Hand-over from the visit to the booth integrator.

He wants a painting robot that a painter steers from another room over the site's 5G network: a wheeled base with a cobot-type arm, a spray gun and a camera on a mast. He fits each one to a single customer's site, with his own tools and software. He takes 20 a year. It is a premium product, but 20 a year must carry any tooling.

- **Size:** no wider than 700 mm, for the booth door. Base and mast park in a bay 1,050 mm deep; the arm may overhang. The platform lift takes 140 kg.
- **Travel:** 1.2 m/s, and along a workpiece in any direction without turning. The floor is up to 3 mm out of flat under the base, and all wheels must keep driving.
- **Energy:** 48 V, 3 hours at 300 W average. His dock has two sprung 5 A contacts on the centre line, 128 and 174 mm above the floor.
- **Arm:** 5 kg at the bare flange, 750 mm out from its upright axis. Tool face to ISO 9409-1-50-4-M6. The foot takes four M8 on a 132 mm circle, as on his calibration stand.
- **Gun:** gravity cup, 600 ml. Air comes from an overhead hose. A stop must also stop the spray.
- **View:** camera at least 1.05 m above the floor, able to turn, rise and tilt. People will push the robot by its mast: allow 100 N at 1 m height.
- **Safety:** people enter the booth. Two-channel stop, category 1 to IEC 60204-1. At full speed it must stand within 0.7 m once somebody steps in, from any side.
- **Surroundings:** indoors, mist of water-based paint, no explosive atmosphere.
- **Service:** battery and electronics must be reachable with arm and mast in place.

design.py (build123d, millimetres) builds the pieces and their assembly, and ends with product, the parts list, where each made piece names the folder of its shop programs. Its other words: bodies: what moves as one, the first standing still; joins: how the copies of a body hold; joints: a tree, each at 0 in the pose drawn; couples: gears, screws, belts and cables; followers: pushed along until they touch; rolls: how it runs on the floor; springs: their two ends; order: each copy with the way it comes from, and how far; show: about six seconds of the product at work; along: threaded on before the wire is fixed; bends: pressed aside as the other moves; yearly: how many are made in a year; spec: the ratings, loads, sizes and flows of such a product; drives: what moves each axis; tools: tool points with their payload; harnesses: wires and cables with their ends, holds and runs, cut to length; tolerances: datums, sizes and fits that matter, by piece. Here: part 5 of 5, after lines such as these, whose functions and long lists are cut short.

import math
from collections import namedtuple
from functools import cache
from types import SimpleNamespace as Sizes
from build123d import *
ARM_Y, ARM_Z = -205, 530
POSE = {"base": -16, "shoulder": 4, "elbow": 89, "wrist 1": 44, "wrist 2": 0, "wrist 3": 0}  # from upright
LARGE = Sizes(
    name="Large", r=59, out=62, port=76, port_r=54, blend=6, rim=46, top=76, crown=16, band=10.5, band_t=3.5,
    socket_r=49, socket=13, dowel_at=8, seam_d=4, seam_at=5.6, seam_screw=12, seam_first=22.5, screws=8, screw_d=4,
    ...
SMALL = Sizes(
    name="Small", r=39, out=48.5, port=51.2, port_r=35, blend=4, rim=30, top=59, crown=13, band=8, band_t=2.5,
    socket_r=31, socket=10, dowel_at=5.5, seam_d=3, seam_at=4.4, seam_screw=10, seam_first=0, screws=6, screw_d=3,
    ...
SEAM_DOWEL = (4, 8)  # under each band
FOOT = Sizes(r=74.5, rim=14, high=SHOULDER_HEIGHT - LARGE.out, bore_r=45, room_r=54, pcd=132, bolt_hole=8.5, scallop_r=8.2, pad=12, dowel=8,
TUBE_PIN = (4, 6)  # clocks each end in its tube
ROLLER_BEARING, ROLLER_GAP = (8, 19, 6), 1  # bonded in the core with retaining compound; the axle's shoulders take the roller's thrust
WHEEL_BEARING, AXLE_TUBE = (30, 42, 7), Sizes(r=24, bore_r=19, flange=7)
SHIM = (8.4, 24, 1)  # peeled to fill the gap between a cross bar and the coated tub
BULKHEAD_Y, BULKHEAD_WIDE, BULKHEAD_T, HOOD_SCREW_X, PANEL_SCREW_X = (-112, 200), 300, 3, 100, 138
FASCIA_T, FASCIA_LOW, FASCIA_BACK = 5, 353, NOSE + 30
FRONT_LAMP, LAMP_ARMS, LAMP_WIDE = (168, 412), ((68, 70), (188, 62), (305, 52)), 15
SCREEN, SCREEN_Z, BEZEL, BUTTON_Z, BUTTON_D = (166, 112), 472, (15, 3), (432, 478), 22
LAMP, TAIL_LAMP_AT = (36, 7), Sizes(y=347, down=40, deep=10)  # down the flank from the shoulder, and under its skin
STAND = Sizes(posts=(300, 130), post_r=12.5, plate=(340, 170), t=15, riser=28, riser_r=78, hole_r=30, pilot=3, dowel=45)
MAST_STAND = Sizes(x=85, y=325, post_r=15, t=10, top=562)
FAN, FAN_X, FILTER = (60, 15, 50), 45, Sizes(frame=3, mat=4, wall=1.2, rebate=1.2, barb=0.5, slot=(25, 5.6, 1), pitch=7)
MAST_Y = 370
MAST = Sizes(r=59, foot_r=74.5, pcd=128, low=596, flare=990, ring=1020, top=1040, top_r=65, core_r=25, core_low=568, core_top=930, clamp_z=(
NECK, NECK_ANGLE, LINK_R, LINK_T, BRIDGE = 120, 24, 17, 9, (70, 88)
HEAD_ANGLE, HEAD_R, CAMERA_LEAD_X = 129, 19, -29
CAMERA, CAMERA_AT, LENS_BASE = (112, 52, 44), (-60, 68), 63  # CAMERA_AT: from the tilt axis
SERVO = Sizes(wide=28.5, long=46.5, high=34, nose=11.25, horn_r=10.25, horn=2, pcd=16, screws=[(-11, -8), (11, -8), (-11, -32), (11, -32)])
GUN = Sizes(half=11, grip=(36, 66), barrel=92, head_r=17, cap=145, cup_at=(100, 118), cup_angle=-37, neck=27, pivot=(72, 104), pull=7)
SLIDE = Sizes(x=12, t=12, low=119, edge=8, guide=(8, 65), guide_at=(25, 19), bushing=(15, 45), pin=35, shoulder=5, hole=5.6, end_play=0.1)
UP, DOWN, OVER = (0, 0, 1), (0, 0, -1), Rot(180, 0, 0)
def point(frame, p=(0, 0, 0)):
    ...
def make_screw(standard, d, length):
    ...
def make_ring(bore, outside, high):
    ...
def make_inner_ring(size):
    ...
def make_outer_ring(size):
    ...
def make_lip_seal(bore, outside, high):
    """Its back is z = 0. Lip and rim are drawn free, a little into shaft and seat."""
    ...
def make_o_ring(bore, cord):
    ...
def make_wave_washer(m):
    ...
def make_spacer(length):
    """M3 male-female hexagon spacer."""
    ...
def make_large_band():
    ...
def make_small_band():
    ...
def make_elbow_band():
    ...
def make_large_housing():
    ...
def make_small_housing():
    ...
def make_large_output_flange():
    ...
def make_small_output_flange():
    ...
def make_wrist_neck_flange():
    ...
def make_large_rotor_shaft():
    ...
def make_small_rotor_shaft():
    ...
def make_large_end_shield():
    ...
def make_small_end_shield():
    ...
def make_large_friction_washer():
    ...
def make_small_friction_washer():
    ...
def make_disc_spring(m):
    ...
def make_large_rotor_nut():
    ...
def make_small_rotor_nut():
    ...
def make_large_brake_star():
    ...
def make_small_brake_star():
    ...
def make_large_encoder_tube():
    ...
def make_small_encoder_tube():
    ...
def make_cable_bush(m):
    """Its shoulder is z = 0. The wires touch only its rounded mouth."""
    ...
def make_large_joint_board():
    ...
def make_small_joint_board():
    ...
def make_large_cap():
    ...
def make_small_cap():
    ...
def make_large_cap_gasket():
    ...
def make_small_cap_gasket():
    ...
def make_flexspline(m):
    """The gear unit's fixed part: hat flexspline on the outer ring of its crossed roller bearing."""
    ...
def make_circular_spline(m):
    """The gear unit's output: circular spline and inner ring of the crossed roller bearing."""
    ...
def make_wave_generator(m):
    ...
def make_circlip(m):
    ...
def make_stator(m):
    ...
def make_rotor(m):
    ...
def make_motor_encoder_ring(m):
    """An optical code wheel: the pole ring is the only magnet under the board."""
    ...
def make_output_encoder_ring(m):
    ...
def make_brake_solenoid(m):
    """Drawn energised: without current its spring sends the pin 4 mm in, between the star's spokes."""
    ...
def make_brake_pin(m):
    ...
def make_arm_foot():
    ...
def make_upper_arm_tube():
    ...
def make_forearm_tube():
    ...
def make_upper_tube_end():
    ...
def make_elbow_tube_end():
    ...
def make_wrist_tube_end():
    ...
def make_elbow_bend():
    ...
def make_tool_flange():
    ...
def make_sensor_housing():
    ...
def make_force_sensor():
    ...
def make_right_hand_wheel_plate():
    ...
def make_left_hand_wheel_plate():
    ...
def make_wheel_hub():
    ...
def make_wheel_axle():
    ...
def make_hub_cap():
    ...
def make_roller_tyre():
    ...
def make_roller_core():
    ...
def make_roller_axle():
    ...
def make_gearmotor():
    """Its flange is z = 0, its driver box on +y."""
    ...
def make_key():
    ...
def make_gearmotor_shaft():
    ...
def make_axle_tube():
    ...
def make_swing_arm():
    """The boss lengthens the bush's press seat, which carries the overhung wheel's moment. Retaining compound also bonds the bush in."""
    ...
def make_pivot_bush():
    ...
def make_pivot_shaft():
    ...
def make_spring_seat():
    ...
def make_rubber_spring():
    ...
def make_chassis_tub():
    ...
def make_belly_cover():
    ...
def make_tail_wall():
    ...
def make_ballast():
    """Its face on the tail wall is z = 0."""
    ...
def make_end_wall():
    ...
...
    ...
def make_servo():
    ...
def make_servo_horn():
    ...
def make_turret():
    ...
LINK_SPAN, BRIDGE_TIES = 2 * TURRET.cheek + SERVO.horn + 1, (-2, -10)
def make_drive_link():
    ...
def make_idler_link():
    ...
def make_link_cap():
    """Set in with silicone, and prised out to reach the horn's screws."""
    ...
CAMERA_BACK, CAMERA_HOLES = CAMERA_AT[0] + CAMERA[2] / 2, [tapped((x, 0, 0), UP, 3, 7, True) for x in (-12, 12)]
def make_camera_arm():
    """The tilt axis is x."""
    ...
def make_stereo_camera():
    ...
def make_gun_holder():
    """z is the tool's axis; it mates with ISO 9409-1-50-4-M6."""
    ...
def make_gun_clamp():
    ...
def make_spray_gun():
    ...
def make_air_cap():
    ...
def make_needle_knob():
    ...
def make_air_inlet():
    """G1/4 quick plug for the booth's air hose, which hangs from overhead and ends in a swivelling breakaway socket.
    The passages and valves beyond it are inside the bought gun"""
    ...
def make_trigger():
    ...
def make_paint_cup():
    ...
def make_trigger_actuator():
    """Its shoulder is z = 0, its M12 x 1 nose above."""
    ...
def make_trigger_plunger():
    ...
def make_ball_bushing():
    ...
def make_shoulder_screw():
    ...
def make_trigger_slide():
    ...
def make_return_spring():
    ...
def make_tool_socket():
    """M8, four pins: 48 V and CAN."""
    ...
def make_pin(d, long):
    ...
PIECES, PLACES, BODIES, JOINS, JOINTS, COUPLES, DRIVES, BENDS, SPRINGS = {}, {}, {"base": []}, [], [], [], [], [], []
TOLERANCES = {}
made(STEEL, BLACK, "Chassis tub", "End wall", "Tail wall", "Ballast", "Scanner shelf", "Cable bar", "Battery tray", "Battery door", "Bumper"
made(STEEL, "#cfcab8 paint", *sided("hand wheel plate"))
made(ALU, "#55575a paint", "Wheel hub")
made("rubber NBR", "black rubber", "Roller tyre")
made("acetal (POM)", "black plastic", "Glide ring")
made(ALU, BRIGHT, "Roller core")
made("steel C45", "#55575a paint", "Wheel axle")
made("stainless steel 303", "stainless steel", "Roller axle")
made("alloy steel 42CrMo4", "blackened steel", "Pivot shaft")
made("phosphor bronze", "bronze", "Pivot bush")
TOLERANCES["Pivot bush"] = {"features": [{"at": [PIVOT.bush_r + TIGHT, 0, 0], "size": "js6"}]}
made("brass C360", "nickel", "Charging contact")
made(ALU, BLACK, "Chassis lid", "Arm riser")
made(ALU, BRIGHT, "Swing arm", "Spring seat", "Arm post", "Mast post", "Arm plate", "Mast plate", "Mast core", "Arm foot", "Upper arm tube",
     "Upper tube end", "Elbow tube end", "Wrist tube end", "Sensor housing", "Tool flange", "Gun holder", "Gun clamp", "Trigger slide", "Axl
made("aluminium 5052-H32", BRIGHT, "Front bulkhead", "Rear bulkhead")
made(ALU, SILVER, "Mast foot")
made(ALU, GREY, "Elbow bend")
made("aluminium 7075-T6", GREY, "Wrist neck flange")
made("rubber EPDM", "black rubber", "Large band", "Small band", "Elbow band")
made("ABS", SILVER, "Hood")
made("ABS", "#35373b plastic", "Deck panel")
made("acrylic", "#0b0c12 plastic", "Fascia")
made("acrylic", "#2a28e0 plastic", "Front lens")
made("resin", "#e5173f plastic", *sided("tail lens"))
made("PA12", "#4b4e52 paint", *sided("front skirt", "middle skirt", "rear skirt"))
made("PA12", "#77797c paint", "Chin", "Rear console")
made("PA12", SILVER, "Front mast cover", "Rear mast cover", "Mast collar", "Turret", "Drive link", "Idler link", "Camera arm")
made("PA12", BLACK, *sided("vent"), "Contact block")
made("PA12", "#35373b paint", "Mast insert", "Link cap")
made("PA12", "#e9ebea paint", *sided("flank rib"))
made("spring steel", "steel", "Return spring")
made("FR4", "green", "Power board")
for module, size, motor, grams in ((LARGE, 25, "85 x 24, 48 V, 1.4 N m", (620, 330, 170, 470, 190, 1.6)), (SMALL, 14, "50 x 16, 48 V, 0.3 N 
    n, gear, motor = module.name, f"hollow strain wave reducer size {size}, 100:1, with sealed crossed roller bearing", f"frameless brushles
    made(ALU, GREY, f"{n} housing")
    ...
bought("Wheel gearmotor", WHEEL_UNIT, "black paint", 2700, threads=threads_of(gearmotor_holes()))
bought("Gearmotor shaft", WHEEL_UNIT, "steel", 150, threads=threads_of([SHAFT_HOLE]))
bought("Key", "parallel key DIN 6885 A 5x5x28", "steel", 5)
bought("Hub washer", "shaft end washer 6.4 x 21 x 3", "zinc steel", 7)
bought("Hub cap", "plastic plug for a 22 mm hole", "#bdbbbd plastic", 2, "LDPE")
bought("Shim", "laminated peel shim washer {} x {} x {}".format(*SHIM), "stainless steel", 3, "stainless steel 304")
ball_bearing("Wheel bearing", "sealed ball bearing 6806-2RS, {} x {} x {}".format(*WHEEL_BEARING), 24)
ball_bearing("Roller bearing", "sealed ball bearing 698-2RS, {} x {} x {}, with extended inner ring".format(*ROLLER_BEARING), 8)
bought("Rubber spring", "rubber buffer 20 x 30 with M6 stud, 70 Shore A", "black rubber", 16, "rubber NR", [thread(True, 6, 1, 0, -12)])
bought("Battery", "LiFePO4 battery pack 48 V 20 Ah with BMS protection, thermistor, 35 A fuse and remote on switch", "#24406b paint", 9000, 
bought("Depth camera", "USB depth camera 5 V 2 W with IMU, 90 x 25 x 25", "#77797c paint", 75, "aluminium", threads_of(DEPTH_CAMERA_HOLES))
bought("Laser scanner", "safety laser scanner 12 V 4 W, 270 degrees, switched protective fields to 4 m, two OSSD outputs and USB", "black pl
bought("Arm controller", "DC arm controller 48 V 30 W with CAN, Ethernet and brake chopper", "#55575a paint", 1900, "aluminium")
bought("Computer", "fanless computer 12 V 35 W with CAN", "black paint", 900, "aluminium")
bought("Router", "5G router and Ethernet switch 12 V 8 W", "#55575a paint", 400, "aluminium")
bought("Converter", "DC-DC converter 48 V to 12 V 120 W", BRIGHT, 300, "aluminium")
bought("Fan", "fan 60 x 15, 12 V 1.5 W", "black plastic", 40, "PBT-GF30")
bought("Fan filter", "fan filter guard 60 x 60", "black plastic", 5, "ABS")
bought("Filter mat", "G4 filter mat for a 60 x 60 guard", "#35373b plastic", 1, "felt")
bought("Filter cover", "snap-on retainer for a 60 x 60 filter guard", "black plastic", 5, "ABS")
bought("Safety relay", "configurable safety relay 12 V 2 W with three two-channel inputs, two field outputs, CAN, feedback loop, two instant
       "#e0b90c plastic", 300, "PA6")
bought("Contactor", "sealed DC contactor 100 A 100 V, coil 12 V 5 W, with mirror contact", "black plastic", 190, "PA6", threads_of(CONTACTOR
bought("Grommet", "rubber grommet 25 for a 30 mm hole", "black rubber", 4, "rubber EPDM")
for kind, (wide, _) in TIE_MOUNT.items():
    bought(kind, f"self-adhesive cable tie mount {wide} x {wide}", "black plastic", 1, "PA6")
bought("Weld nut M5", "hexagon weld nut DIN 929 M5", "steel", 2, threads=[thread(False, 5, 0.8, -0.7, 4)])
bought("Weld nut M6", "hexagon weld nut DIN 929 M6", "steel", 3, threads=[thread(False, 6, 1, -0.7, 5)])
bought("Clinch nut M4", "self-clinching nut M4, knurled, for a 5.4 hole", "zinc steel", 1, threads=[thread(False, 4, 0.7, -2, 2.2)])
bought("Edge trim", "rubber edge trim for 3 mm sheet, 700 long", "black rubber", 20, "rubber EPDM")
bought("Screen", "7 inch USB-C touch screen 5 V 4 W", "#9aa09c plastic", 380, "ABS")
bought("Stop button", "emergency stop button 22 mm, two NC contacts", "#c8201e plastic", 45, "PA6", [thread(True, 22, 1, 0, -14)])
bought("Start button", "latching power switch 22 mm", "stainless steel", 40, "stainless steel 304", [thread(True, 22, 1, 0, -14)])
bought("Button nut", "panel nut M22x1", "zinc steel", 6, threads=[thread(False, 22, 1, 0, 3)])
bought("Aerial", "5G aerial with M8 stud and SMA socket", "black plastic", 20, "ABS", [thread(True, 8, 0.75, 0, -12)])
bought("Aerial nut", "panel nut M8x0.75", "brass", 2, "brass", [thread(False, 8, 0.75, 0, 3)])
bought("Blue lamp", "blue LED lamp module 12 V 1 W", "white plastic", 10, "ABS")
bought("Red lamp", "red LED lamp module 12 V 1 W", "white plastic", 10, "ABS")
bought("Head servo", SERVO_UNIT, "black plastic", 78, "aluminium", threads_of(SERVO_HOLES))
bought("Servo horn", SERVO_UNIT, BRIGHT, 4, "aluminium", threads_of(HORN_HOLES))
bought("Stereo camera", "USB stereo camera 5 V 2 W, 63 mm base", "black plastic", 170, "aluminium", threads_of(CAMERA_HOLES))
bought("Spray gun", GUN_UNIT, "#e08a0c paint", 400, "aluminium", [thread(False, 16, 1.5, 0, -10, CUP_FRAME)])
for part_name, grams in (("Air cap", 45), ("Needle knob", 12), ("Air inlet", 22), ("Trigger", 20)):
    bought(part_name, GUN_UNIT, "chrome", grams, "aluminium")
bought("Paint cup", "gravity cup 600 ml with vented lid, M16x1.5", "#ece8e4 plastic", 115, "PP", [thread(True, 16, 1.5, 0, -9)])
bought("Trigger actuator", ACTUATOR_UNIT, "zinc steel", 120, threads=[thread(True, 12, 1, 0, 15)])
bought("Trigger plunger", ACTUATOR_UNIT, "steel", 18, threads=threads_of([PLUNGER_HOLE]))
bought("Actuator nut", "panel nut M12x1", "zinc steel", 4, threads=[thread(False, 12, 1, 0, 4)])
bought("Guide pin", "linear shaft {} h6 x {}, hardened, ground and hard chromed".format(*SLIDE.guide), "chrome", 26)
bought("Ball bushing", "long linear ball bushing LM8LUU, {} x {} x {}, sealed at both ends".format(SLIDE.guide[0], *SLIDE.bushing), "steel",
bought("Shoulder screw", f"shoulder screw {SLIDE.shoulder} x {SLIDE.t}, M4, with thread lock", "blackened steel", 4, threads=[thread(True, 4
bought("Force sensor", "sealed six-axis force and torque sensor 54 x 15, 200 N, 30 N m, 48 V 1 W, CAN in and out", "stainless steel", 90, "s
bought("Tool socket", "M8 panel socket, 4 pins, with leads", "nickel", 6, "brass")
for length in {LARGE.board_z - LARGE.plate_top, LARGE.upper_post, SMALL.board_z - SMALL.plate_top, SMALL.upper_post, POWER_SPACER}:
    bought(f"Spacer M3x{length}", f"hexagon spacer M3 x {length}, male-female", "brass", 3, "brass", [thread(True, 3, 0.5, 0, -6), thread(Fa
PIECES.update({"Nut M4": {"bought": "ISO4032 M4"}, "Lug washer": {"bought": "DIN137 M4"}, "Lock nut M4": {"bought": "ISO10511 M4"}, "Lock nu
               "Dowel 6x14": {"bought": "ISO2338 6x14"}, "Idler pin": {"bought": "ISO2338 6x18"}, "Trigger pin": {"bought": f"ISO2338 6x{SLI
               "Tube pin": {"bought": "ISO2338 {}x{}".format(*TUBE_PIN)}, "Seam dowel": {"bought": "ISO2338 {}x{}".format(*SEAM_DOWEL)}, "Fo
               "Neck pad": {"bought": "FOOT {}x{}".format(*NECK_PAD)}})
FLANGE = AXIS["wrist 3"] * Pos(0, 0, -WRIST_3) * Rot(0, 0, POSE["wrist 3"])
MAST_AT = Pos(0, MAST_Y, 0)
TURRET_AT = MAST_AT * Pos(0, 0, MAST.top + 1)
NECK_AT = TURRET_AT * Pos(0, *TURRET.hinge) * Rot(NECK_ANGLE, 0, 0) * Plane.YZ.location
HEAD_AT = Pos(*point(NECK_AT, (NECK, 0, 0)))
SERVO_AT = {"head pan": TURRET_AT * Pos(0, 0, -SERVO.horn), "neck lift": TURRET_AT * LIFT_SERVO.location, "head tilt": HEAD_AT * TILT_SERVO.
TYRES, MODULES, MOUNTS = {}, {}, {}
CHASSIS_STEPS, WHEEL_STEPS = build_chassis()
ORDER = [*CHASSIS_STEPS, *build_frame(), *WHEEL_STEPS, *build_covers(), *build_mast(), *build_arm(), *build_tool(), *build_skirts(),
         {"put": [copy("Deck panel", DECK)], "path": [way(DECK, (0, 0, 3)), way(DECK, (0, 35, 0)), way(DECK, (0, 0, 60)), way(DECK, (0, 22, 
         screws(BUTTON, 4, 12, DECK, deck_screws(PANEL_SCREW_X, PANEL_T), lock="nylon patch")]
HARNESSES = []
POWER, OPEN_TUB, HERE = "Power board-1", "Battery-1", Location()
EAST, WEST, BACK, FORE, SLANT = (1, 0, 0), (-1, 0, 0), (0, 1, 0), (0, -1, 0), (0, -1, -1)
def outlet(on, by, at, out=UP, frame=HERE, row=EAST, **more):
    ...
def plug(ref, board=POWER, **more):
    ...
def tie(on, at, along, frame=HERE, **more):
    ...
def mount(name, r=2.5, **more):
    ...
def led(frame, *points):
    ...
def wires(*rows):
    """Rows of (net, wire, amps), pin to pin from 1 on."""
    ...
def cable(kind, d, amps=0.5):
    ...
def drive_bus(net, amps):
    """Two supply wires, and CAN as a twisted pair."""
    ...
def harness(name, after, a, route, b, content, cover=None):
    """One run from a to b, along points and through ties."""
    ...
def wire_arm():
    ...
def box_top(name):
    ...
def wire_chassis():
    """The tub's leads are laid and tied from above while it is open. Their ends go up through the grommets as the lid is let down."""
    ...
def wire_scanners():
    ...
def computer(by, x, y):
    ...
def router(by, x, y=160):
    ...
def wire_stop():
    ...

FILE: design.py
def wire_body():
    control_z, pair = box_top("Arm controller"), lambda net, size, amps, low="GND": wires((net, f"{size} red", amps), (low, f"{size} black", amps))
    harness("arm supply", "@front wall", plug("J7"), [(128, 122, 362), (142, 80, 318), mount("arm", 3), (165, -10, 312), (105, -100, 385), (70, -165, 412)],
            outlet("Arm controller-1", "Mini-Fit 2x2", (60, ARM_Y + 10, control_z)), drive_bus("ARM_48V", 5), "braid")
    harness("converter lead", "@rear wall", plug("J8"), [(45, 165, 358), (25, 250, 358)], outlet("Converter-1", "JST VH 4", (20, 285, box_top("Converter"))),
            wires(("CONTROL_48V", "AWG18 red", 2.5), ("GND", "AWG18 black", 2.5), ("AUX_12V", "AWG18 silicone yellow", 6), ("GND", "AWG18 silicone black", 6)), "ties")
    harness("computer supply", POWER, plug("J9"), [(-8, 22, 375)], computer("JST VH 2", -40, 12), pair("PC_12V", "AWG20", 3), "twisted")
    harness("computer CAN", POWER, plug("J21"), [(-8, 42, 368)], computer("JST XH 3", -40, 36), wires(("CANH", "AWG24 yellow", 0.05), ("CANL", "AWG24 green", 0.05), ("GND", "AWG24 black", 0.05)), "twisted")
    harness("router supply", POWER, plug("J10"), [(-12, 128, 355)], router("JST VH 2", -42, 145), pair("PC_12V", "AWG20", 0.7), "twisted")
    harness("computer network", POWER, computer("RJ45", -115, 36), [(-105, 95, 405)], router("RJ45", -95), cable("Cat6 slim patch cable", 3.8, 0.1))
    harness("arm network", "@front wall", router("RJ45", -125), [(-145, 125, 372), mount("network"), (-160, -50, 325), (-108, -112, 405), (-75, -165, 432)],
            outlet("Arm controller-1", "RJ45", (-60, ARM_Y + 10, control_z)), cable("Cat6 slim patch cable", 3.8, 0.1))
    harness("aerial lead", "@arm plate", router("SMA", -68), [(-60, 100, 450), (-50, -70, 475), mount("front bulkhead"), (60, -112, 422), (90, -205, 420), (108, -256, 448)],
            outlet("Aerial-1", "SMA", (0, 0, -12), DOWN, AERIAL_FRAME), cable("coax RG316", 2.5, 0.1))
    for k, side in enumerate((1, -1)):
        harness(f"fan {k + 1}", "@console", outlet(f"Fan-{k + 1}", "lead", (-side * 14, FAN[0] / 2 - 2, FAN_BACK), DOWN, FAN_FRAMES[k]),
                [tie(f"Mast post-{2 - k}", (side * (MAST_STAND.x - MAST_STAND.post_r - 1), MAST_STAND.y, 355), SLANT), (45 + 35 * side, BULKHEAD_Y[1], 340), (63 + 8 * side, 140 - 12 * k, 355)], plug(f"J{11 + k}"), pair("+12V", "AWG26", 0.13, "FANS_LOW"), "twisted")
        harness(f"front lamp {k + 1}", "@fascia", outlet(f"Blue lamp-{k + 1}", "lead", (side * FRONT_LAMP[0], FASCIA_BACK + LAMP[1], FRONT_LAMP[1]), BACK),
                [tie(f"Arm post-{2 + side}", (side * (STAND.posts[0] / 2 - STAND.post_r - 1.6), ARM_Y - STAND.posts[1] / 2, 400), DOWN), (side * 112, -225, 372), (side * 30, -225, 385), (10 + 4 * side, -160, 385), (2 + 4 * side, -112, 350), (36 + 5 * side, -40, 345)],
                plug(f"J{13 + k}"), pair("+12V", "AWG26", 0.1, "FRONT_LAMPS_LOW"), "twisted")
        harness(f"tail lamp {k + 1}", "@hood", outlet(f"Red lamp-{k + 1}", "lead", (0, 0, LAMP[1]), UP, PLACES["Red lamp"][k]),
                [tie(f"Mast post-{2 - k}", (side * MAST_STAND.x, MAST_STAND.y - MAST_STAND.post_r - 1.6, 430), DOWN), (side * 50, 200, 410), (60, 115 - 12 * k, 385)],
                plug(f"J{15 + k}"), pair("+12V", "AWG26", 0.1, "TAIL_LAMPS_LOW"), "twisted")
    post_side = MAST_STAND.post_r + 1.7 - MAST_STAND.x
    for name, frame, ref, z, nets in (("Stop button", BUTTON_FRAMES[0], "J17", 400, ("S11", "S12", "S21", "S22")), ("Start button", BUTTON_FRAMES[1], "J18", 425, ("ON_A", "ON_B"))):
        harness(f"{name.lower()} lead", "@console", outlet(f"{name}-1", "screw", (0, 0, -36), DOWN, frame, pitch=4),
                [tie("Mast post-1", (post_side, MAST_STAND.y, z), SLANT), (-10, 200, 290 + z / 5), (35, 130, 290 + z / 5)], plug(ref),
                wires(*[(net, f"AWG24 {colour}", 0.1) for net, colour in zip(nets, ("red", "white", "orange", "blue"))]), "twisted")
    harness("screen lead", "@console", outlet("Screen-1", "USB-C", (-30, -40, 16), UP, SCREEN_FRAME.location),
            [(45, 250, 470), mount("rear bulkhead"), (-58, 195, 422), (-80, 80, 420)], computer("USB-C", -90, 36), cable("USB cable", 4, 0.8))


def wire_mast():
    """The leads are plugged into each servo before it goes into its pocket."""
    servo = {joint: f"Head servo-{k + 1}" for k, joint in enumerate(SERVO_AT)}
    port = lambda joint, k: outlet(servo[joint], "JST EH 3", (0, -25 + 10 * k, -SERVO.high), DOWN, SERVO_AT[joint], after=servo[joint])
    chain = lambda size, amps: wires(("GND", f"{size} black", amps), ("SERVO_12V", f"{size} red", amps), ("SERVO_DATA", f"{size} yellow", 0.01))
    core = lambda x: led(MAST_AT, (x, -2 * x, CROSS_BOLT_Z), (x, 0, MAST.low + 40), (x, 0, SHELF_Z))
    post_side, bridge = MAST_STAND.x - MAST_STAND.post_r - 2, lambda k: tie("Drive link-1", (sum(BRIDGE) / 2, 6.6, BRIDGE_TIES[k]), WEST, NECK_AT)
    harness("pan servo lead", "@mast collar", port("head pan", 0), [*core(6), (35, MAST_Y - 15, 505), tie("Mast post-2", (post_side, MAST_STAND.y, 460), DOWN), (40, 260, 385), (18, 160, 350)],
            plug("J20"), chain("AWG22", 1.8), "twisted")
    harness("lift servo lead", "@turret", port("head pan", 1), led(TURRET_AT, (3, 5, -62), (3, 28, -35), (3, 31, 2), (-8, 15, 22), (-12, -12, 33)), port("neck lift", 0), chain("AWG24 silicone", 1.2))
    harness("tilt servo lead", "@head", port("head tilt", 1), [point(NECK_AT, (NECK - 14, 10, -8)), bridge(0), point(TURRET_AT, (-4, 35, 52)), point(TURRET_AT, (-10, 5, 40))], port("neck lift", 1), chain("AWG24 silicone", 0.6))
    harness("stereo camera lead", "@head", outlet("Stereo camera-1", "USB-C", (CAMERA_LEAD_X, CAMERA_BACK, CAMERA_AT[1]), BACK, HEAD_AT, exit=list(DOWN)),
            [*led(HEAD_AT * Rot(HEAD_ANGLE, 0, 0), (CAMERA_LEAD_X, 38, -5), (CAMERA_LEAD_X + 8, 14, 6)), bridge(1), *led(TURRET_AT, (-10, 42, 45), (-5, 31, 2), (-8, 28, -45)), *core(-6),
             (-35, MAST_Y - 20, 515), tie("Mast post-1", (-post_side, MAST_STAND.y, 475), DOWN), (-55, 290, 435), (-72, 200, 410), (-88, 55, 440)],
            {**computer("USB-A", -90, 12), "after": "@head"}, cable("high-flex USB cable", 3, 0.4))


wire_arm()
wire_chassis()
wire_scanners()
wire_stop()
wire_body()
wire_mast()


def placed(name, piece):
    return [place * piece for place in PLACES[name]]


if __name__ == "__main__":
    assembly = Compound(children=[
        *placed("Chassis tub", make_chassis_tub()),  # Chassis tub
        *placed("End wall", make_end_wall()),  # End wall
        *placed("Tail wall", make_tail_wall()),  # Tail wall
        *placed("Ballast", make_ballast()),  # Ballast
        *placed("Scanner shelf", make_scanner_shelf()),  # Scanner shelf
        *placed("Cable bar", make_cable_bar()),  # Cable bar
        *placed("Battery tray", make_battery_tray()),  # Battery tray
        *placed("Weld nut M5", make_weld_nut(5, 10, 4)),  # Weld nut M5
        *placed("Weld nut M6", make_weld_nut(6, 11, 5)),  # Weld nut M6
        *placed("Depth camera", make_depth_camera()),  # Depth camera
        *placed("Bumper", make_bumper()),  # Bumper
        *placed("Rear bumper", make_rear_bumper()),  # Rear bumper
        *placed("Contact block", make_contact_block()),  # Contact block
        *placed("Nut M4", make_nut(4, 7, 3.2)),  # Nut M4
        *placed("Charging contact", make_charging_contact()),  # Charging contact
        *placed("Lug washer", make_ring(4.3, 9, 0.5)),  # Lug washer
        *placed("Spring seat", make_spring_seat()),  # Spring seat
        *placed("Pivot shaft", make_pivot_shaft()),  # Pivot shaft
        *placed("Shim", make_ring(*SHIM)),  # Shim
        *placed("Swing arm", make_swing_arm()),  # Swing arm
        *placed("Pivot bush", make_pivot_bush()),  # Pivot bush
        *placed("Rubber spring", make_rubber_spring()),  # Rubber spring
        *placed("Wheel gearmotor", make_gearmotor()),  # Wheel gearmotor
        *placed("Gearmotor shaft", make_gearmotor_shaft()),  # Gearmotor shaft
        *placed("Key", make_key()),  # Key
        *placed("Wheel hub", make_wheel_hub()),  # Wheel hub
        *placed("Wheel axle", make_wheel_axle()),  # Wheel axle
        *placed("Axle tube", make_axle_tube()),  # Axle tube
        *placed("Wheel bearing inner ring", make_inner_ring(WHEEL_BEARING)),  # Wheel bearing inner ring
        *placed("Wheel bearing outer ring", make_outer_ring(WHEEL_BEARING)),  # Wheel bearing outer ring
        *placed("Hub cap", make_hub_cap()),  # Hub cap
        *placed("Right hand wheel plate", make_right_hand_wheel_plate()),  # Right hand wheel plate
        *placed("Roller core", make_roller_core()),  # Roller core
        *placed("Roller tyre", make_roller_tyre()),  # Roller tyre
        *placed("Roller axle", make_roller_axle()),  # Roller axle
        *placed("Roller bearing inner ring", make_inner_ring(ROLLER_BEARING)),  # Roller bearing inner ring
        *placed("Roller bearing outer ring", make_outer_ring(ROLLER_BEARING)),  # Roller bearing outer ring
        *placed("Hub washer", make_ring(6.4, 21, 3)),  # Hub washer
        *placed("Left hand wheel plate", make_left_hand_wheel_plate()),  # Left hand wheel plate
        *placed("Battery", make_battery()),  # Battery
        *placed("Chassis lid", make_chassis_lid()),  # Chassis lid
        *placed("Grommet", make_grommet()),  # Grommet
        *placed("Laser scanner", make_laser_scanner()),  # Laser scanner
        *placed("Tie mount", make_tie_mount("Tie mount")),  # Tie mount
        *placed("Arm post", make_arm_post()),  # Arm post
        *placed("Mast post", make_mast_post()),  # Mast post
        *placed("Lock nut M6", make_lock_nut(6, 10, 5.2, 7)),  # Lock nut M6
        *placed("Belly cover", make_belly_cover()),  # Belly cover
        *placed("Battery door", make_battery_door()),  # Battery door
        *placed("Arm controller", make_box("Arm controller")),  # Arm controller
        *placed("Computer", make_box("Computer")),  # Computer
        *placed("Router", make_box("Router")),  # Router
        *placed("Converter", make_box("Converter")),  # Converter
        *placed("Safety relay", make_box("Safety relay")),  # Safety relay
        *placed("Contactor", make_contactor()),  # Contactor
        *placed("Spacer M3x15", make_spacer(15)),  # Spacer M3x15
        *placed("Power board", make_power_board()),  # Power board
        *placed("Front bulkhead", make_front_bulkhead()),  # Front bulkhead
        *placed("Clinch nut M4", make_clinch_nut()),  # Clinch nut M4
        *placed("Edge trim", make_edge_trim()),  # Edge trim
        *placed("Rear bulkhead", make_rear_bulkhead()),  # Rear bulkhead
        *placed("Fan", make_fan()),  # Fan
        *placed("Fan filter", make_fan_filter()),  # Fan filter
        *placed("Filter mat", make_filter_mat()),  # Filter mat
        *placed("Filter cover", make_filter_cover()),  # Filter cover
        *placed("Lock nut M4", make_lock_nut(4, 7, 3.2, 5)),  # Lock nut M4
        *placed("Skirt rail", make_skirt_rail()),  # Skirt rail
        *placed("Arm plate", make_arm_plate()),  # Arm plate
        *placed("Mast plate", make_mast_plate()),  # Mast plate
        *placed("Rear console", make_rear_console()),  # Rear console
        *placed("Screen", make_screen()),  # Screen
        *placed("Left rear skirt", make_left_rear_skirt()),  # Left rear skirt
        *placed("Red lamp", make_lamp()),  # Red lamp
        *placed("Left middle skirt", make_left_middle_skirt()),  # Left middle skirt
        *placed("Left front skirt", make_left_front_skirt()),  # Left front skirt
        *placed("Right rear skirt", make_right_rear_skirt()),  # Right rear skirt
        *placed("Stop button", make_stop_button()),  # Stop button
        *placed("Button nut", make_nut(BUTTON_D, 26, 3)),  # Button nut
        *placed("Start button", make_start_button()),  # Start button
        *placed("Right middle skirt", make_right_middle_skirt()),  # Right middle skirt
        *placed("Right front skirt", make_right_front_skirt()),  # Right front skirt
        *placed("Chin", make_chin()),  # Chin
        *placed("Fascia", make_fascia()),  # Fascia
        *placed("Front lens", make_front_lens()),  # Front lens
        *placed("Blue lamp", make_lamp()),  # Blue lamp
        *placed("Hood", make_hood()),  # Hood
        *placed("Left vent", make_left_vent()),  # Left vent
        *placed("Right vent", make_right_vent()),  # Right vent
        *placed("Left tail lens", make_left_tail_lens()),  # Left tail lens
        *placed("Right tail lens", make_right_tail_lens()),  # Right tail lens
        *placed("Left flank rib", make_left_flank_rib()),  # Left flank rib
        *placed("Right flank rib", make_right_flank_rib()),  # Right flank rib
        *placed("Aerial", make_aerial()),  # Aerial
        *placed("Aerial nut", make_nut(8, 12, 3)),  # Aerial nut
        *placed("Head servo", make_servo()),  # Head servo
        *placed("Servo horn", make_servo_horn()),  # Servo horn
        *placed("Mast foot", make_mast_foot()),  # Mast foot
        *placed("Mast core", make_mast_core()),  # Mast core
        *placed("Mast collar", make_mast_collar()),  # Mast collar
        *placed("Front mast cover", make_front_mast_cover()),  # Front mast cover
        *placed("Rear mast cover", make_rear_mast_cover()),  # Rear mast cover
        *placed("Turret", make_turret()),  # Turret
        *placed("Neck pad", make_neck_pad()),  # Neck pad
        *placed("Camera arm", make_camera_arm()),  # Camera arm
        *placed("Lock nut M5", make_lock_nut(5, 8, 4.7, 6.2)),  # Lock nut M5
        *placed("Glide ring", make_glide_ring()),  # Glide ring
        *placed("Mast insert", make_mast_insert()),  # Mast insert
        *placed("Idler pin", make_pin(6, 18)),  # Idler pin
        *placed("Stereo camera", make_stereo_camera()),  # Stereo camera
        *placed("Drive link", make_drive_link()),  # Drive link
        *placed("Idler link", make_idler_link()),  # Idler link
        *placed("Link cap", make_link_cap()),  # Link cap
        *placed("Large housing", make_large_housing()),  # Large housing
        *placed("Large stator", make_stator(LARGE)),  # Large stator
        *placed("Large rotor shaft", make_large_rotor_shaft()),  # Large rotor shaft
        *placed("Large rotor", make_rotor(LARGE)),  # Large rotor
        *placed("Large bearing inner ring", make_inner_ring(LARGE.bearing_size)),  # Large bearing inner ring
        *placed("Large bearing outer ring", make_outer_ring(LARGE.bearing_size)),  # Large bearing outer ring
        *placed("Large flexspline", make_flexspline(LARGE)),  # Large flexspline
        *placed("Large circular spline", make_circular_spline(LARGE)),  # Large circular spline
        *placed("Large wave generator", make_wave_generator(LARGE)),  # Large wave generator
        *placed("Large output flange", make_large_output_flange()),  # Large output flange
        *placed("Large encoder tube", make_large_encoder_tube()),  # Large encoder tube
        *placed("Large brake solenoid", make_brake_solenoid(LARGE)),  # Large brake solenoid
        *placed("Large brake pin", make_brake_pin(LARGE)),  # Large brake pin
        *placed("Large wave washer", make_wave_washer(LARGE)),  # Large wave washer
        *placed("Large end shield", make_large_end_shield()),  # Large end shield
        *placed("Large brake star", make_large_brake_star()),  # Large brake star
        *placed("Large friction washer", make_large_friction_washer()),  # Large friction washer
        *placed("Large disc spring", make_disc_spring(LARGE)),  # Large disc spring
        *placed("Large rotor nut", make_large_rotor_nut()),  # Large rotor nut
        *placed("Large tube bearing inner ring", make_inner_ring(LARGE.tube_bearing[1:])),  # Large tube bearing inner ring
        *placed("Large tube bearing outer ring", make_outer_ring(LARGE.tube_bearing[1:])),  # Large tube bearing outer ring
        *placed("Large circlip", make_circlip(LARGE)),  # Large circlip
        *placed("Large motor seal", make_lip_seal(*LARGE.seals["motor"])),  # Large motor seal
        *placed("Large output seal", make_lip_seal(*LARGE.seals["output"])),  # Large output seal
        *placed("Large seam seal", make_lip_seal(*LARGE.seals["seam"])),  # Large seam seal
        *placed("Large housing O-ring", make_o_ring(*LARGE.o_rings["housing"])),  # Large housing O-ring
        *placed("Large flange O-ring", make_o_ring(*LARGE.o_rings["flange"])),  # Large flange O-ring
        *placed("Large motor encoder ring", make_motor_encoder_ring(LARGE)),  # Large motor encoder ring
        *placed("Large output encoder ring", make_output_encoder_ring(LARGE)),  # Large output encoder ring
        *placed("Spacer M3x17", make_spacer(17)),  # Spacer M3x17
        *placed("Spacer M3x18", make_spacer(18)),  # Spacer M3x18
        *placed("Spacer M3x19", make_spacer(19)),  # Spacer M3x19
        *placed("Spacer M3x20", make_spacer(20)),  # Spacer M3x20
        *placed("Large cable bush", make_cable_bush(LARGE)),  # Large cable bush
        *placed("Large joint board", make_large_joint_board()),  # Large joint board
        *placed("Small housing", make_small_housing()),  # Small housing
        *placed("Small stator", make_stator(SMALL)),  # Small stator
        *placed("Small rotor shaft", make_small_rotor_shaft()),  # Small rotor shaft
        *placed("Small rotor", make_rotor(SMALL)),  # Small rotor
        *placed("Small bearing inner ring", make_inner_ring(SMALL.bearing_size)),  # Small bearing inner ring
        *placed("Small bearing outer ring", make_outer_ring(SMALL.bearing_size)),  # Small bearing outer ring
        *placed("Small flexspline", make_flexspline(SMALL)),  # Small flexspline
        *placed("Small circular spline", make_circular_spline(SMALL)),  # Small circular spline
        *placed("Small wave generator", make_wave_generator(SMALL)),  # Small wave generator
        *placed("Wrist neck flange", make_wrist_neck_flange()),  # Wrist neck flange
        *placed("Small encoder tube", make_small_encoder_tube()),  # Small encoder tube
        *placed("Small brake solenoid", make_brake_solenoid(SMALL)),  # Small brake solenoid
        *placed("Small brake pin", make_brake_pin(SMALL)),  # Small brake pin
        *placed("Small wave washer", make_wave_washer(SMALL)),  # Small wave washer
        *placed("Small end shield", make_small_end_shield()),  # Small end shield
        *placed("Small brake star", make_small_brake_star()),  # Small brake star
        *placed("Small friction washer", make_small_friction_washer()),  # Small friction washer
        *placed("Small disc spring", make_disc_spring(SMALL)),  # Small disc spring
        *placed("Small rotor nut", make_small_rotor_nut()),  # Small rotor nut
        *placed("Small tube bearing inner ring", make_inner_ring(SMALL.tube_bearing[1:])),  # Small tube bearing inner ring
        *placed("Small tube bearing outer ring", make_outer_ring(SMALL.tube_bearing[1:])),  # Small tube bearing outer ring
        *placed("Small circlip", make_circlip(SMALL)),  # Small circlip
        *placed("Small motor seal", make_lip_seal(*SMALL.seals["motor"])),  # Small motor seal
        *placed("Small output seal", make_lip_seal(*SMALL.seals["output"])),  # Small output seal
        *placed("Small seam seal", make_lip_seal(*SMALL.seals["seam"])),  # Small seam seal
        *placed("Small housing O-ring", make_o_ring(*SMALL.o_rings["housing"])),  # Small housing O-ring
        *placed("Small flange O-ring", make_o_ring(*SMALL.o_rings["flange"])),  # Small flange O-ring
        *placed("Small motor encoder ring", make_motor_encoder_ring(SMALL)),  # Small motor encoder ring
        *placed("Small output encoder ring", make_output_encoder_ring(SMALL)),  # Small output encoder ring
        *placed("Small cable bush", make_cable_bush(SMALL)),  # Small cable bush
        *placed("Small joint board", make_small_joint_board()),  # Small joint board
        *placed("Small output flange", make_small_output_flange()),  # Small output flange
        *placed("Arm riser", make_arm_riser()),  # Arm riser
        *placed("Foot dowel", make_pin(FOOT.dowel, STAND.dowel)),  # Foot dowel
        *placed("Seam dowel", make_pin(*SEAM_DOWEL)),  # Seam dowel
        *placed("Arm foot", make_arm_foot()),  # Arm foot
        *placed("Large band", make_large_band()),  # Large band
        *placed("Upper arm tube", make_upper_arm_tube()),  # Upper arm tube
        *placed("Upper tube end", make_upper_tube_end()),  # Upper tube end
        *placed("Tube pin", make_pin(*TUBE_PIN)),  # Tube pin
        *placed("Elbow bend", make_elbow_bend()),  # Elbow bend
        *placed("Forearm tube", make_forearm_tube()),  # Forearm tube
        *placed("Elbow tube end", make_elbow_tube_end()),  # Elbow tube end
        *placed("Wrist tube end", make_wrist_tube_end()),  # Wrist tube end
        *placed("Elbow band", make_elbow_band()),  # Elbow band
        *placed("Small band", make_small_band()),  # Small band
        *placed("Tool flange", make_tool_flange()),  # Tool flange
        *placed("Sensor housing", make_sensor_housing()),  # Sensor housing
        *placed("Force sensor", make_force_sensor()),  # Force sensor
        *placed("Small tie mount", make_tie_mount("Small tie mount")),  # Small tie mount
        *placed("Tool socket", make_tool_socket()),  # Tool socket
        *placed("Large cap gasket", make_large_cap_gasket()),  # Large cap gasket
        *placed("Large cap", make_large_cap()),  # Large cap
        *placed("Small cap gasket", make_small_cap_gasket()),  # Small cap gasket
        *placed("Small cap", make_small_cap()),  # Small cap
        *placed("Gun holder", make_gun_holder()),  # Gun holder
        *placed("Dowel 6x14", make_pin(6, 14)),  # Dowel 6x14
        *placed("Spray gun", make_spray_gun()),  # Spray gun
        *placed("Air cap", make_air_cap()),  # Air cap
        *placed("Air inlet", make_air_inlet()),  # Air inlet
        *placed("Trigger", make_trigger()),  # Trigger
        *placed("Needle knob", make_needle_knob()),  # Needle knob
        *placed("Trigger actuator", make_trigger_actuator()),  # Trigger actuator
        *placed("Trigger plunger", make_trigger_plunger()),  # Trigger plunger
        *placed("Trigger pin", make_pin(6, SLIDE.pin)),  # Trigger pin
        *placed("Trigger slide", make_trigger_slide()),  # Trigger slide
        *placed("Guide pin", make_pin(*SLIDE.guide)),  # Guide pin
        *placed("Ball bushing", make_ball_bushing()),  # Ball bushing
        *placed("Shoulder screw", make_shoulder_screw()),  # Shoulder screw
        *placed("Return spring", make_return_spring()),  # Return spring
        *placed("Gun clamp", make_gun_clamp()),  # Gun clamp
        *placed("Actuator nut", make_nut(12, 16, 4)),  # Actuator nut
        *placed("Paint cup", make_paint_cup()),  # Paint cup
        *placed("Deck panel", make_deck_panel()),  # Deck panel
        *placed("Button screw M3x8, thread lock", make_screw("ISO7380", 3, 8)),  # Button screw M3x8, thread lock
        *placed("Button screw M4x12, nylon patch", make_screw("ISO7380", 4, 12)),  # Button screw M4x12, nylon patch
        *placed("Button screw M4x16, thread lock", make_screw("ISO7380", 4, 16)),  # Button screw M4x16, thread lock
        *placed("Button screw M4x6", make_screw("ISO7380", 4, 6)),  # Button screw M4x6
        *placed("Button screw M4x8, thread lock", make_screw("ISO7380", 4, 8)),  # Button screw M4x8, thread lock
        *placed("Button screw M5x10, thread lock", make_screw("ISO7380", 5, 10)),  # Button screw M5x10, thread lock
        *placed("Button screw M5x12, nylon patch", make_screw("ISO7380", 5, 12)),  # Button screw M5x12, nylon patch
        *placed("Button screw M5x8", make_screw("ISO7380", 5, 8)),  # Button screw M5x8
        *placed("Button screw M6x10, thread lock", make_screw("ISO7380", 6, 10)),  # Button screw M6x10, thread lock
        *placed("Button screw M6x12, thread lock", make_screw("ISO7380", 6, 12)),  # Button screw M6x12, thread lock
        *placed("Button screw M6x20, thread lock", make_screw("ISO7380", 6, 20)),  # Button screw M6x20, thread lock
        *placed("Button screw M8x16, thread lock", make_screw("ISO7380", 8, 16)),  # Button screw M8x16, thread lock
        *placed("Cap screw M2.5x6, thread lock", make_screw("ISO4762", 2.5, 6)),  # Cap screw M2.5x6, thread lock
        *placed("Cap screw M2.5x8, thread lock", make_screw("ISO4762", 2.5, 8)),  # Cap screw M2.5x8, thread lock
        *placed("Cap screw M2x10, thread lock", make_screw("ISO4762", 2, 10)),  # Cap screw M2x10, thread lock
        *placed("Cap screw M2x8, thread lock", make_screw("ISO4762", 2, 8)),  # Cap screw M2x8, thread lock
        *placed("Cap screw M3x10, thread lock", make_screw("ISO4762", 3, 10)),  # Cap screw M3x10, thread lock
        *placed("Cap screw M3x12, thread lock", make_screw("ISO4762", 3, 12)),  # Cap screw M3x12, thread lock
        *placed("Cap screw M3x20, thread lock", make_screw("ISO4762", 3, 20)),  # Cap screw M3x20, thread lock

        *placed("Cap screw M3x6, thread lock", make_screw("ISO4762", 3, 6)),  # Cap screw M3x6, thread lock
        *placed("Cap screw M4x16, thread lock", make_screw("ISO4762", 4, 16)),  # Cap screw M4x16, thread lock
        *placed("Cap screw M4x30, thread lock", make_screw("ISO4762", 4, 30)),  # Cap screw M4x30, thread lock
        *placed("Cap screw M5x30, thread lock", make_screw("ISO4762", 5, 30)),  # Cap screw M5x30, thread lock
        *placed("Cap screw M5x35, thread lock", make_screw("ISO4762", 5, 35)),  # Cap screw M5x35, thread lock
        *placed("Cap screw M5x70", make_screw("ISO4762", 5, 70)),  # Cap screw M5x70
        *placed("Cap screw M6x16, thread lock", make_screw("ISO4762", 6, 16)),  # Cap screw M6x16, thread lock
        *placed("Cap screw M6x20, thread lock", make_screw("ISO4762", 6, 20)),  # Cap screw M6x20, thread lock
        *placed("Cap screw M8x20, thread lock", make_screw("ISO4762", 8, 20)),  # Cap screw M8x20, thread lock
        *placed("Cap screw M8x55, thread lock", make_screw("ISO4762", 8, 55)),  # Cap screw M8x55, thread lock
        *placed("Countersunk screw M3x10, thread lock", make_screw("ISO10642", 3, 10)),  # Countersunk screw M3x10, thread lock
        *placed("Countersunk screw M3x12, thread lock", make_screw("ISO10642", 3, 12)),  # Countersunk screw M3x12, thread lock
        *placed("Countersunk screw M3x14, thread lock", make_screw("ISO10642", 3, 14)),  # Countersunk screw M3x14, thread lock
        *placed("Countersunk screw M4x10, nylon patch", make_screw("ISO10642", 4, 10)),  # Countersunk screw M4x10, nylon patch
        *placed("Countersunk screw M4x12, thread lock", make_screw("ISO10642", 4, 12)),  # Countersunk screw M4x12, thread lock
        *placed("Countersunk screw M4x30", make_screw("ISO10642", 4, 30)),  # Countersunk screw M4x30
        *placed("Countersunk screw M5x30, thread lock", make_screw("ISO10642", 5, 30)),  # Countersunk screw M5x30, thread lock
        *placed("Countersunk screw M6x16", make_screw("ISO10642", 6, 16)),  # Countersunk screw M6x16
        *placed("Countersunk screw M8x25, thread lock", make_screw("ISO10642", 8, 25)),  # Countersunk screw M8x25, thread lock
        *placed("Countersunk screw M8x30, thread lock", make_screw("ISO10642", 8, 30)),  # Countersunk screw M8x30, thread lock
        *placed("Tapping screw", make_screw("TAPPING", 2.9, 9.5)),  # Tapping screw
    ])

SHOW = [
    {"move": {"roll": 250, "head pan": -25}, "seconds": 1.2},
    {"move": {"base": 45, "shoulder": 20, "elbow": -20, "wrist 1": -115, "wrist 2": 25, "wrist 3": 15, "neck lift": 40, "head tilt": -30, "head pan": 30}, "seconds": 1.4},
    {"move": {"spray": GUN.pull}, "seconds": 0.8},
    {"move": {"base": -15, "wrist 2": -30, "wrist 3": -15, "head pan": -25}, "seconds": 1.3},
    {"move": {"shoulder": 8, "elbow": -30, "wrist 1": -137}, "seconds": 0.5},
    {"move": {"base": 45, "wrist 2": 25, "wrist 3": 15, "head pan": 30}, "seconds": 1.3},
    {"move": {"spray": 0}, "seconds": 0.8},
    {"move": {joint: 0 for joint in (*POSE, *SERVO_AT, "roll")}, "seconds": 1.4}]

product = {
    "name": "Mobile manipulator robot: mecanum wheeled base with cobot arm, spray gun and camera mast",
    "yearly": 20,
    "pieces": PIECES, "bodies": BODIES, "joins": JOINS, "joints": JOINTS, "couples": COUPLES, "drives": DRIVES, "bends": BENDS, "springs": SPRINGS,
    "followers": [{"joint": "trigger", "between": ["Trigger-1", "Trigger pin-1"], "toward": -1}],  # returned by the gun's needle spring
    "rolls": {"along": [0, -1, 0], "wheels": [[wheel, *tyres] for wheel, tyres in TYRES.items()]},
    "tools": [{"on": "Tool flange-1", "at": point(FLANGE), "payload_kg": 5}],  # the arm's rating at the bare flange: gun, holder and paint take 1.6 kg of it
    "harnesses": HARNESSES, "order": ORDER, "show": SHOW, "tolerances": TOLERANCES,
    # The mass is an estimate: 65 kg for a chassis of this kind, 20.6 kg for the arm, 24 kg for body, electronics, mast and tool, 12 kg of ballast
    "spec": {"grams": 122000, "volts": 48, "watts": 300, "run_hours": 3, "mates": [["Tool flange-1", "PCD 50"], ["Arm foot-1", "PCD 132"]]},
}
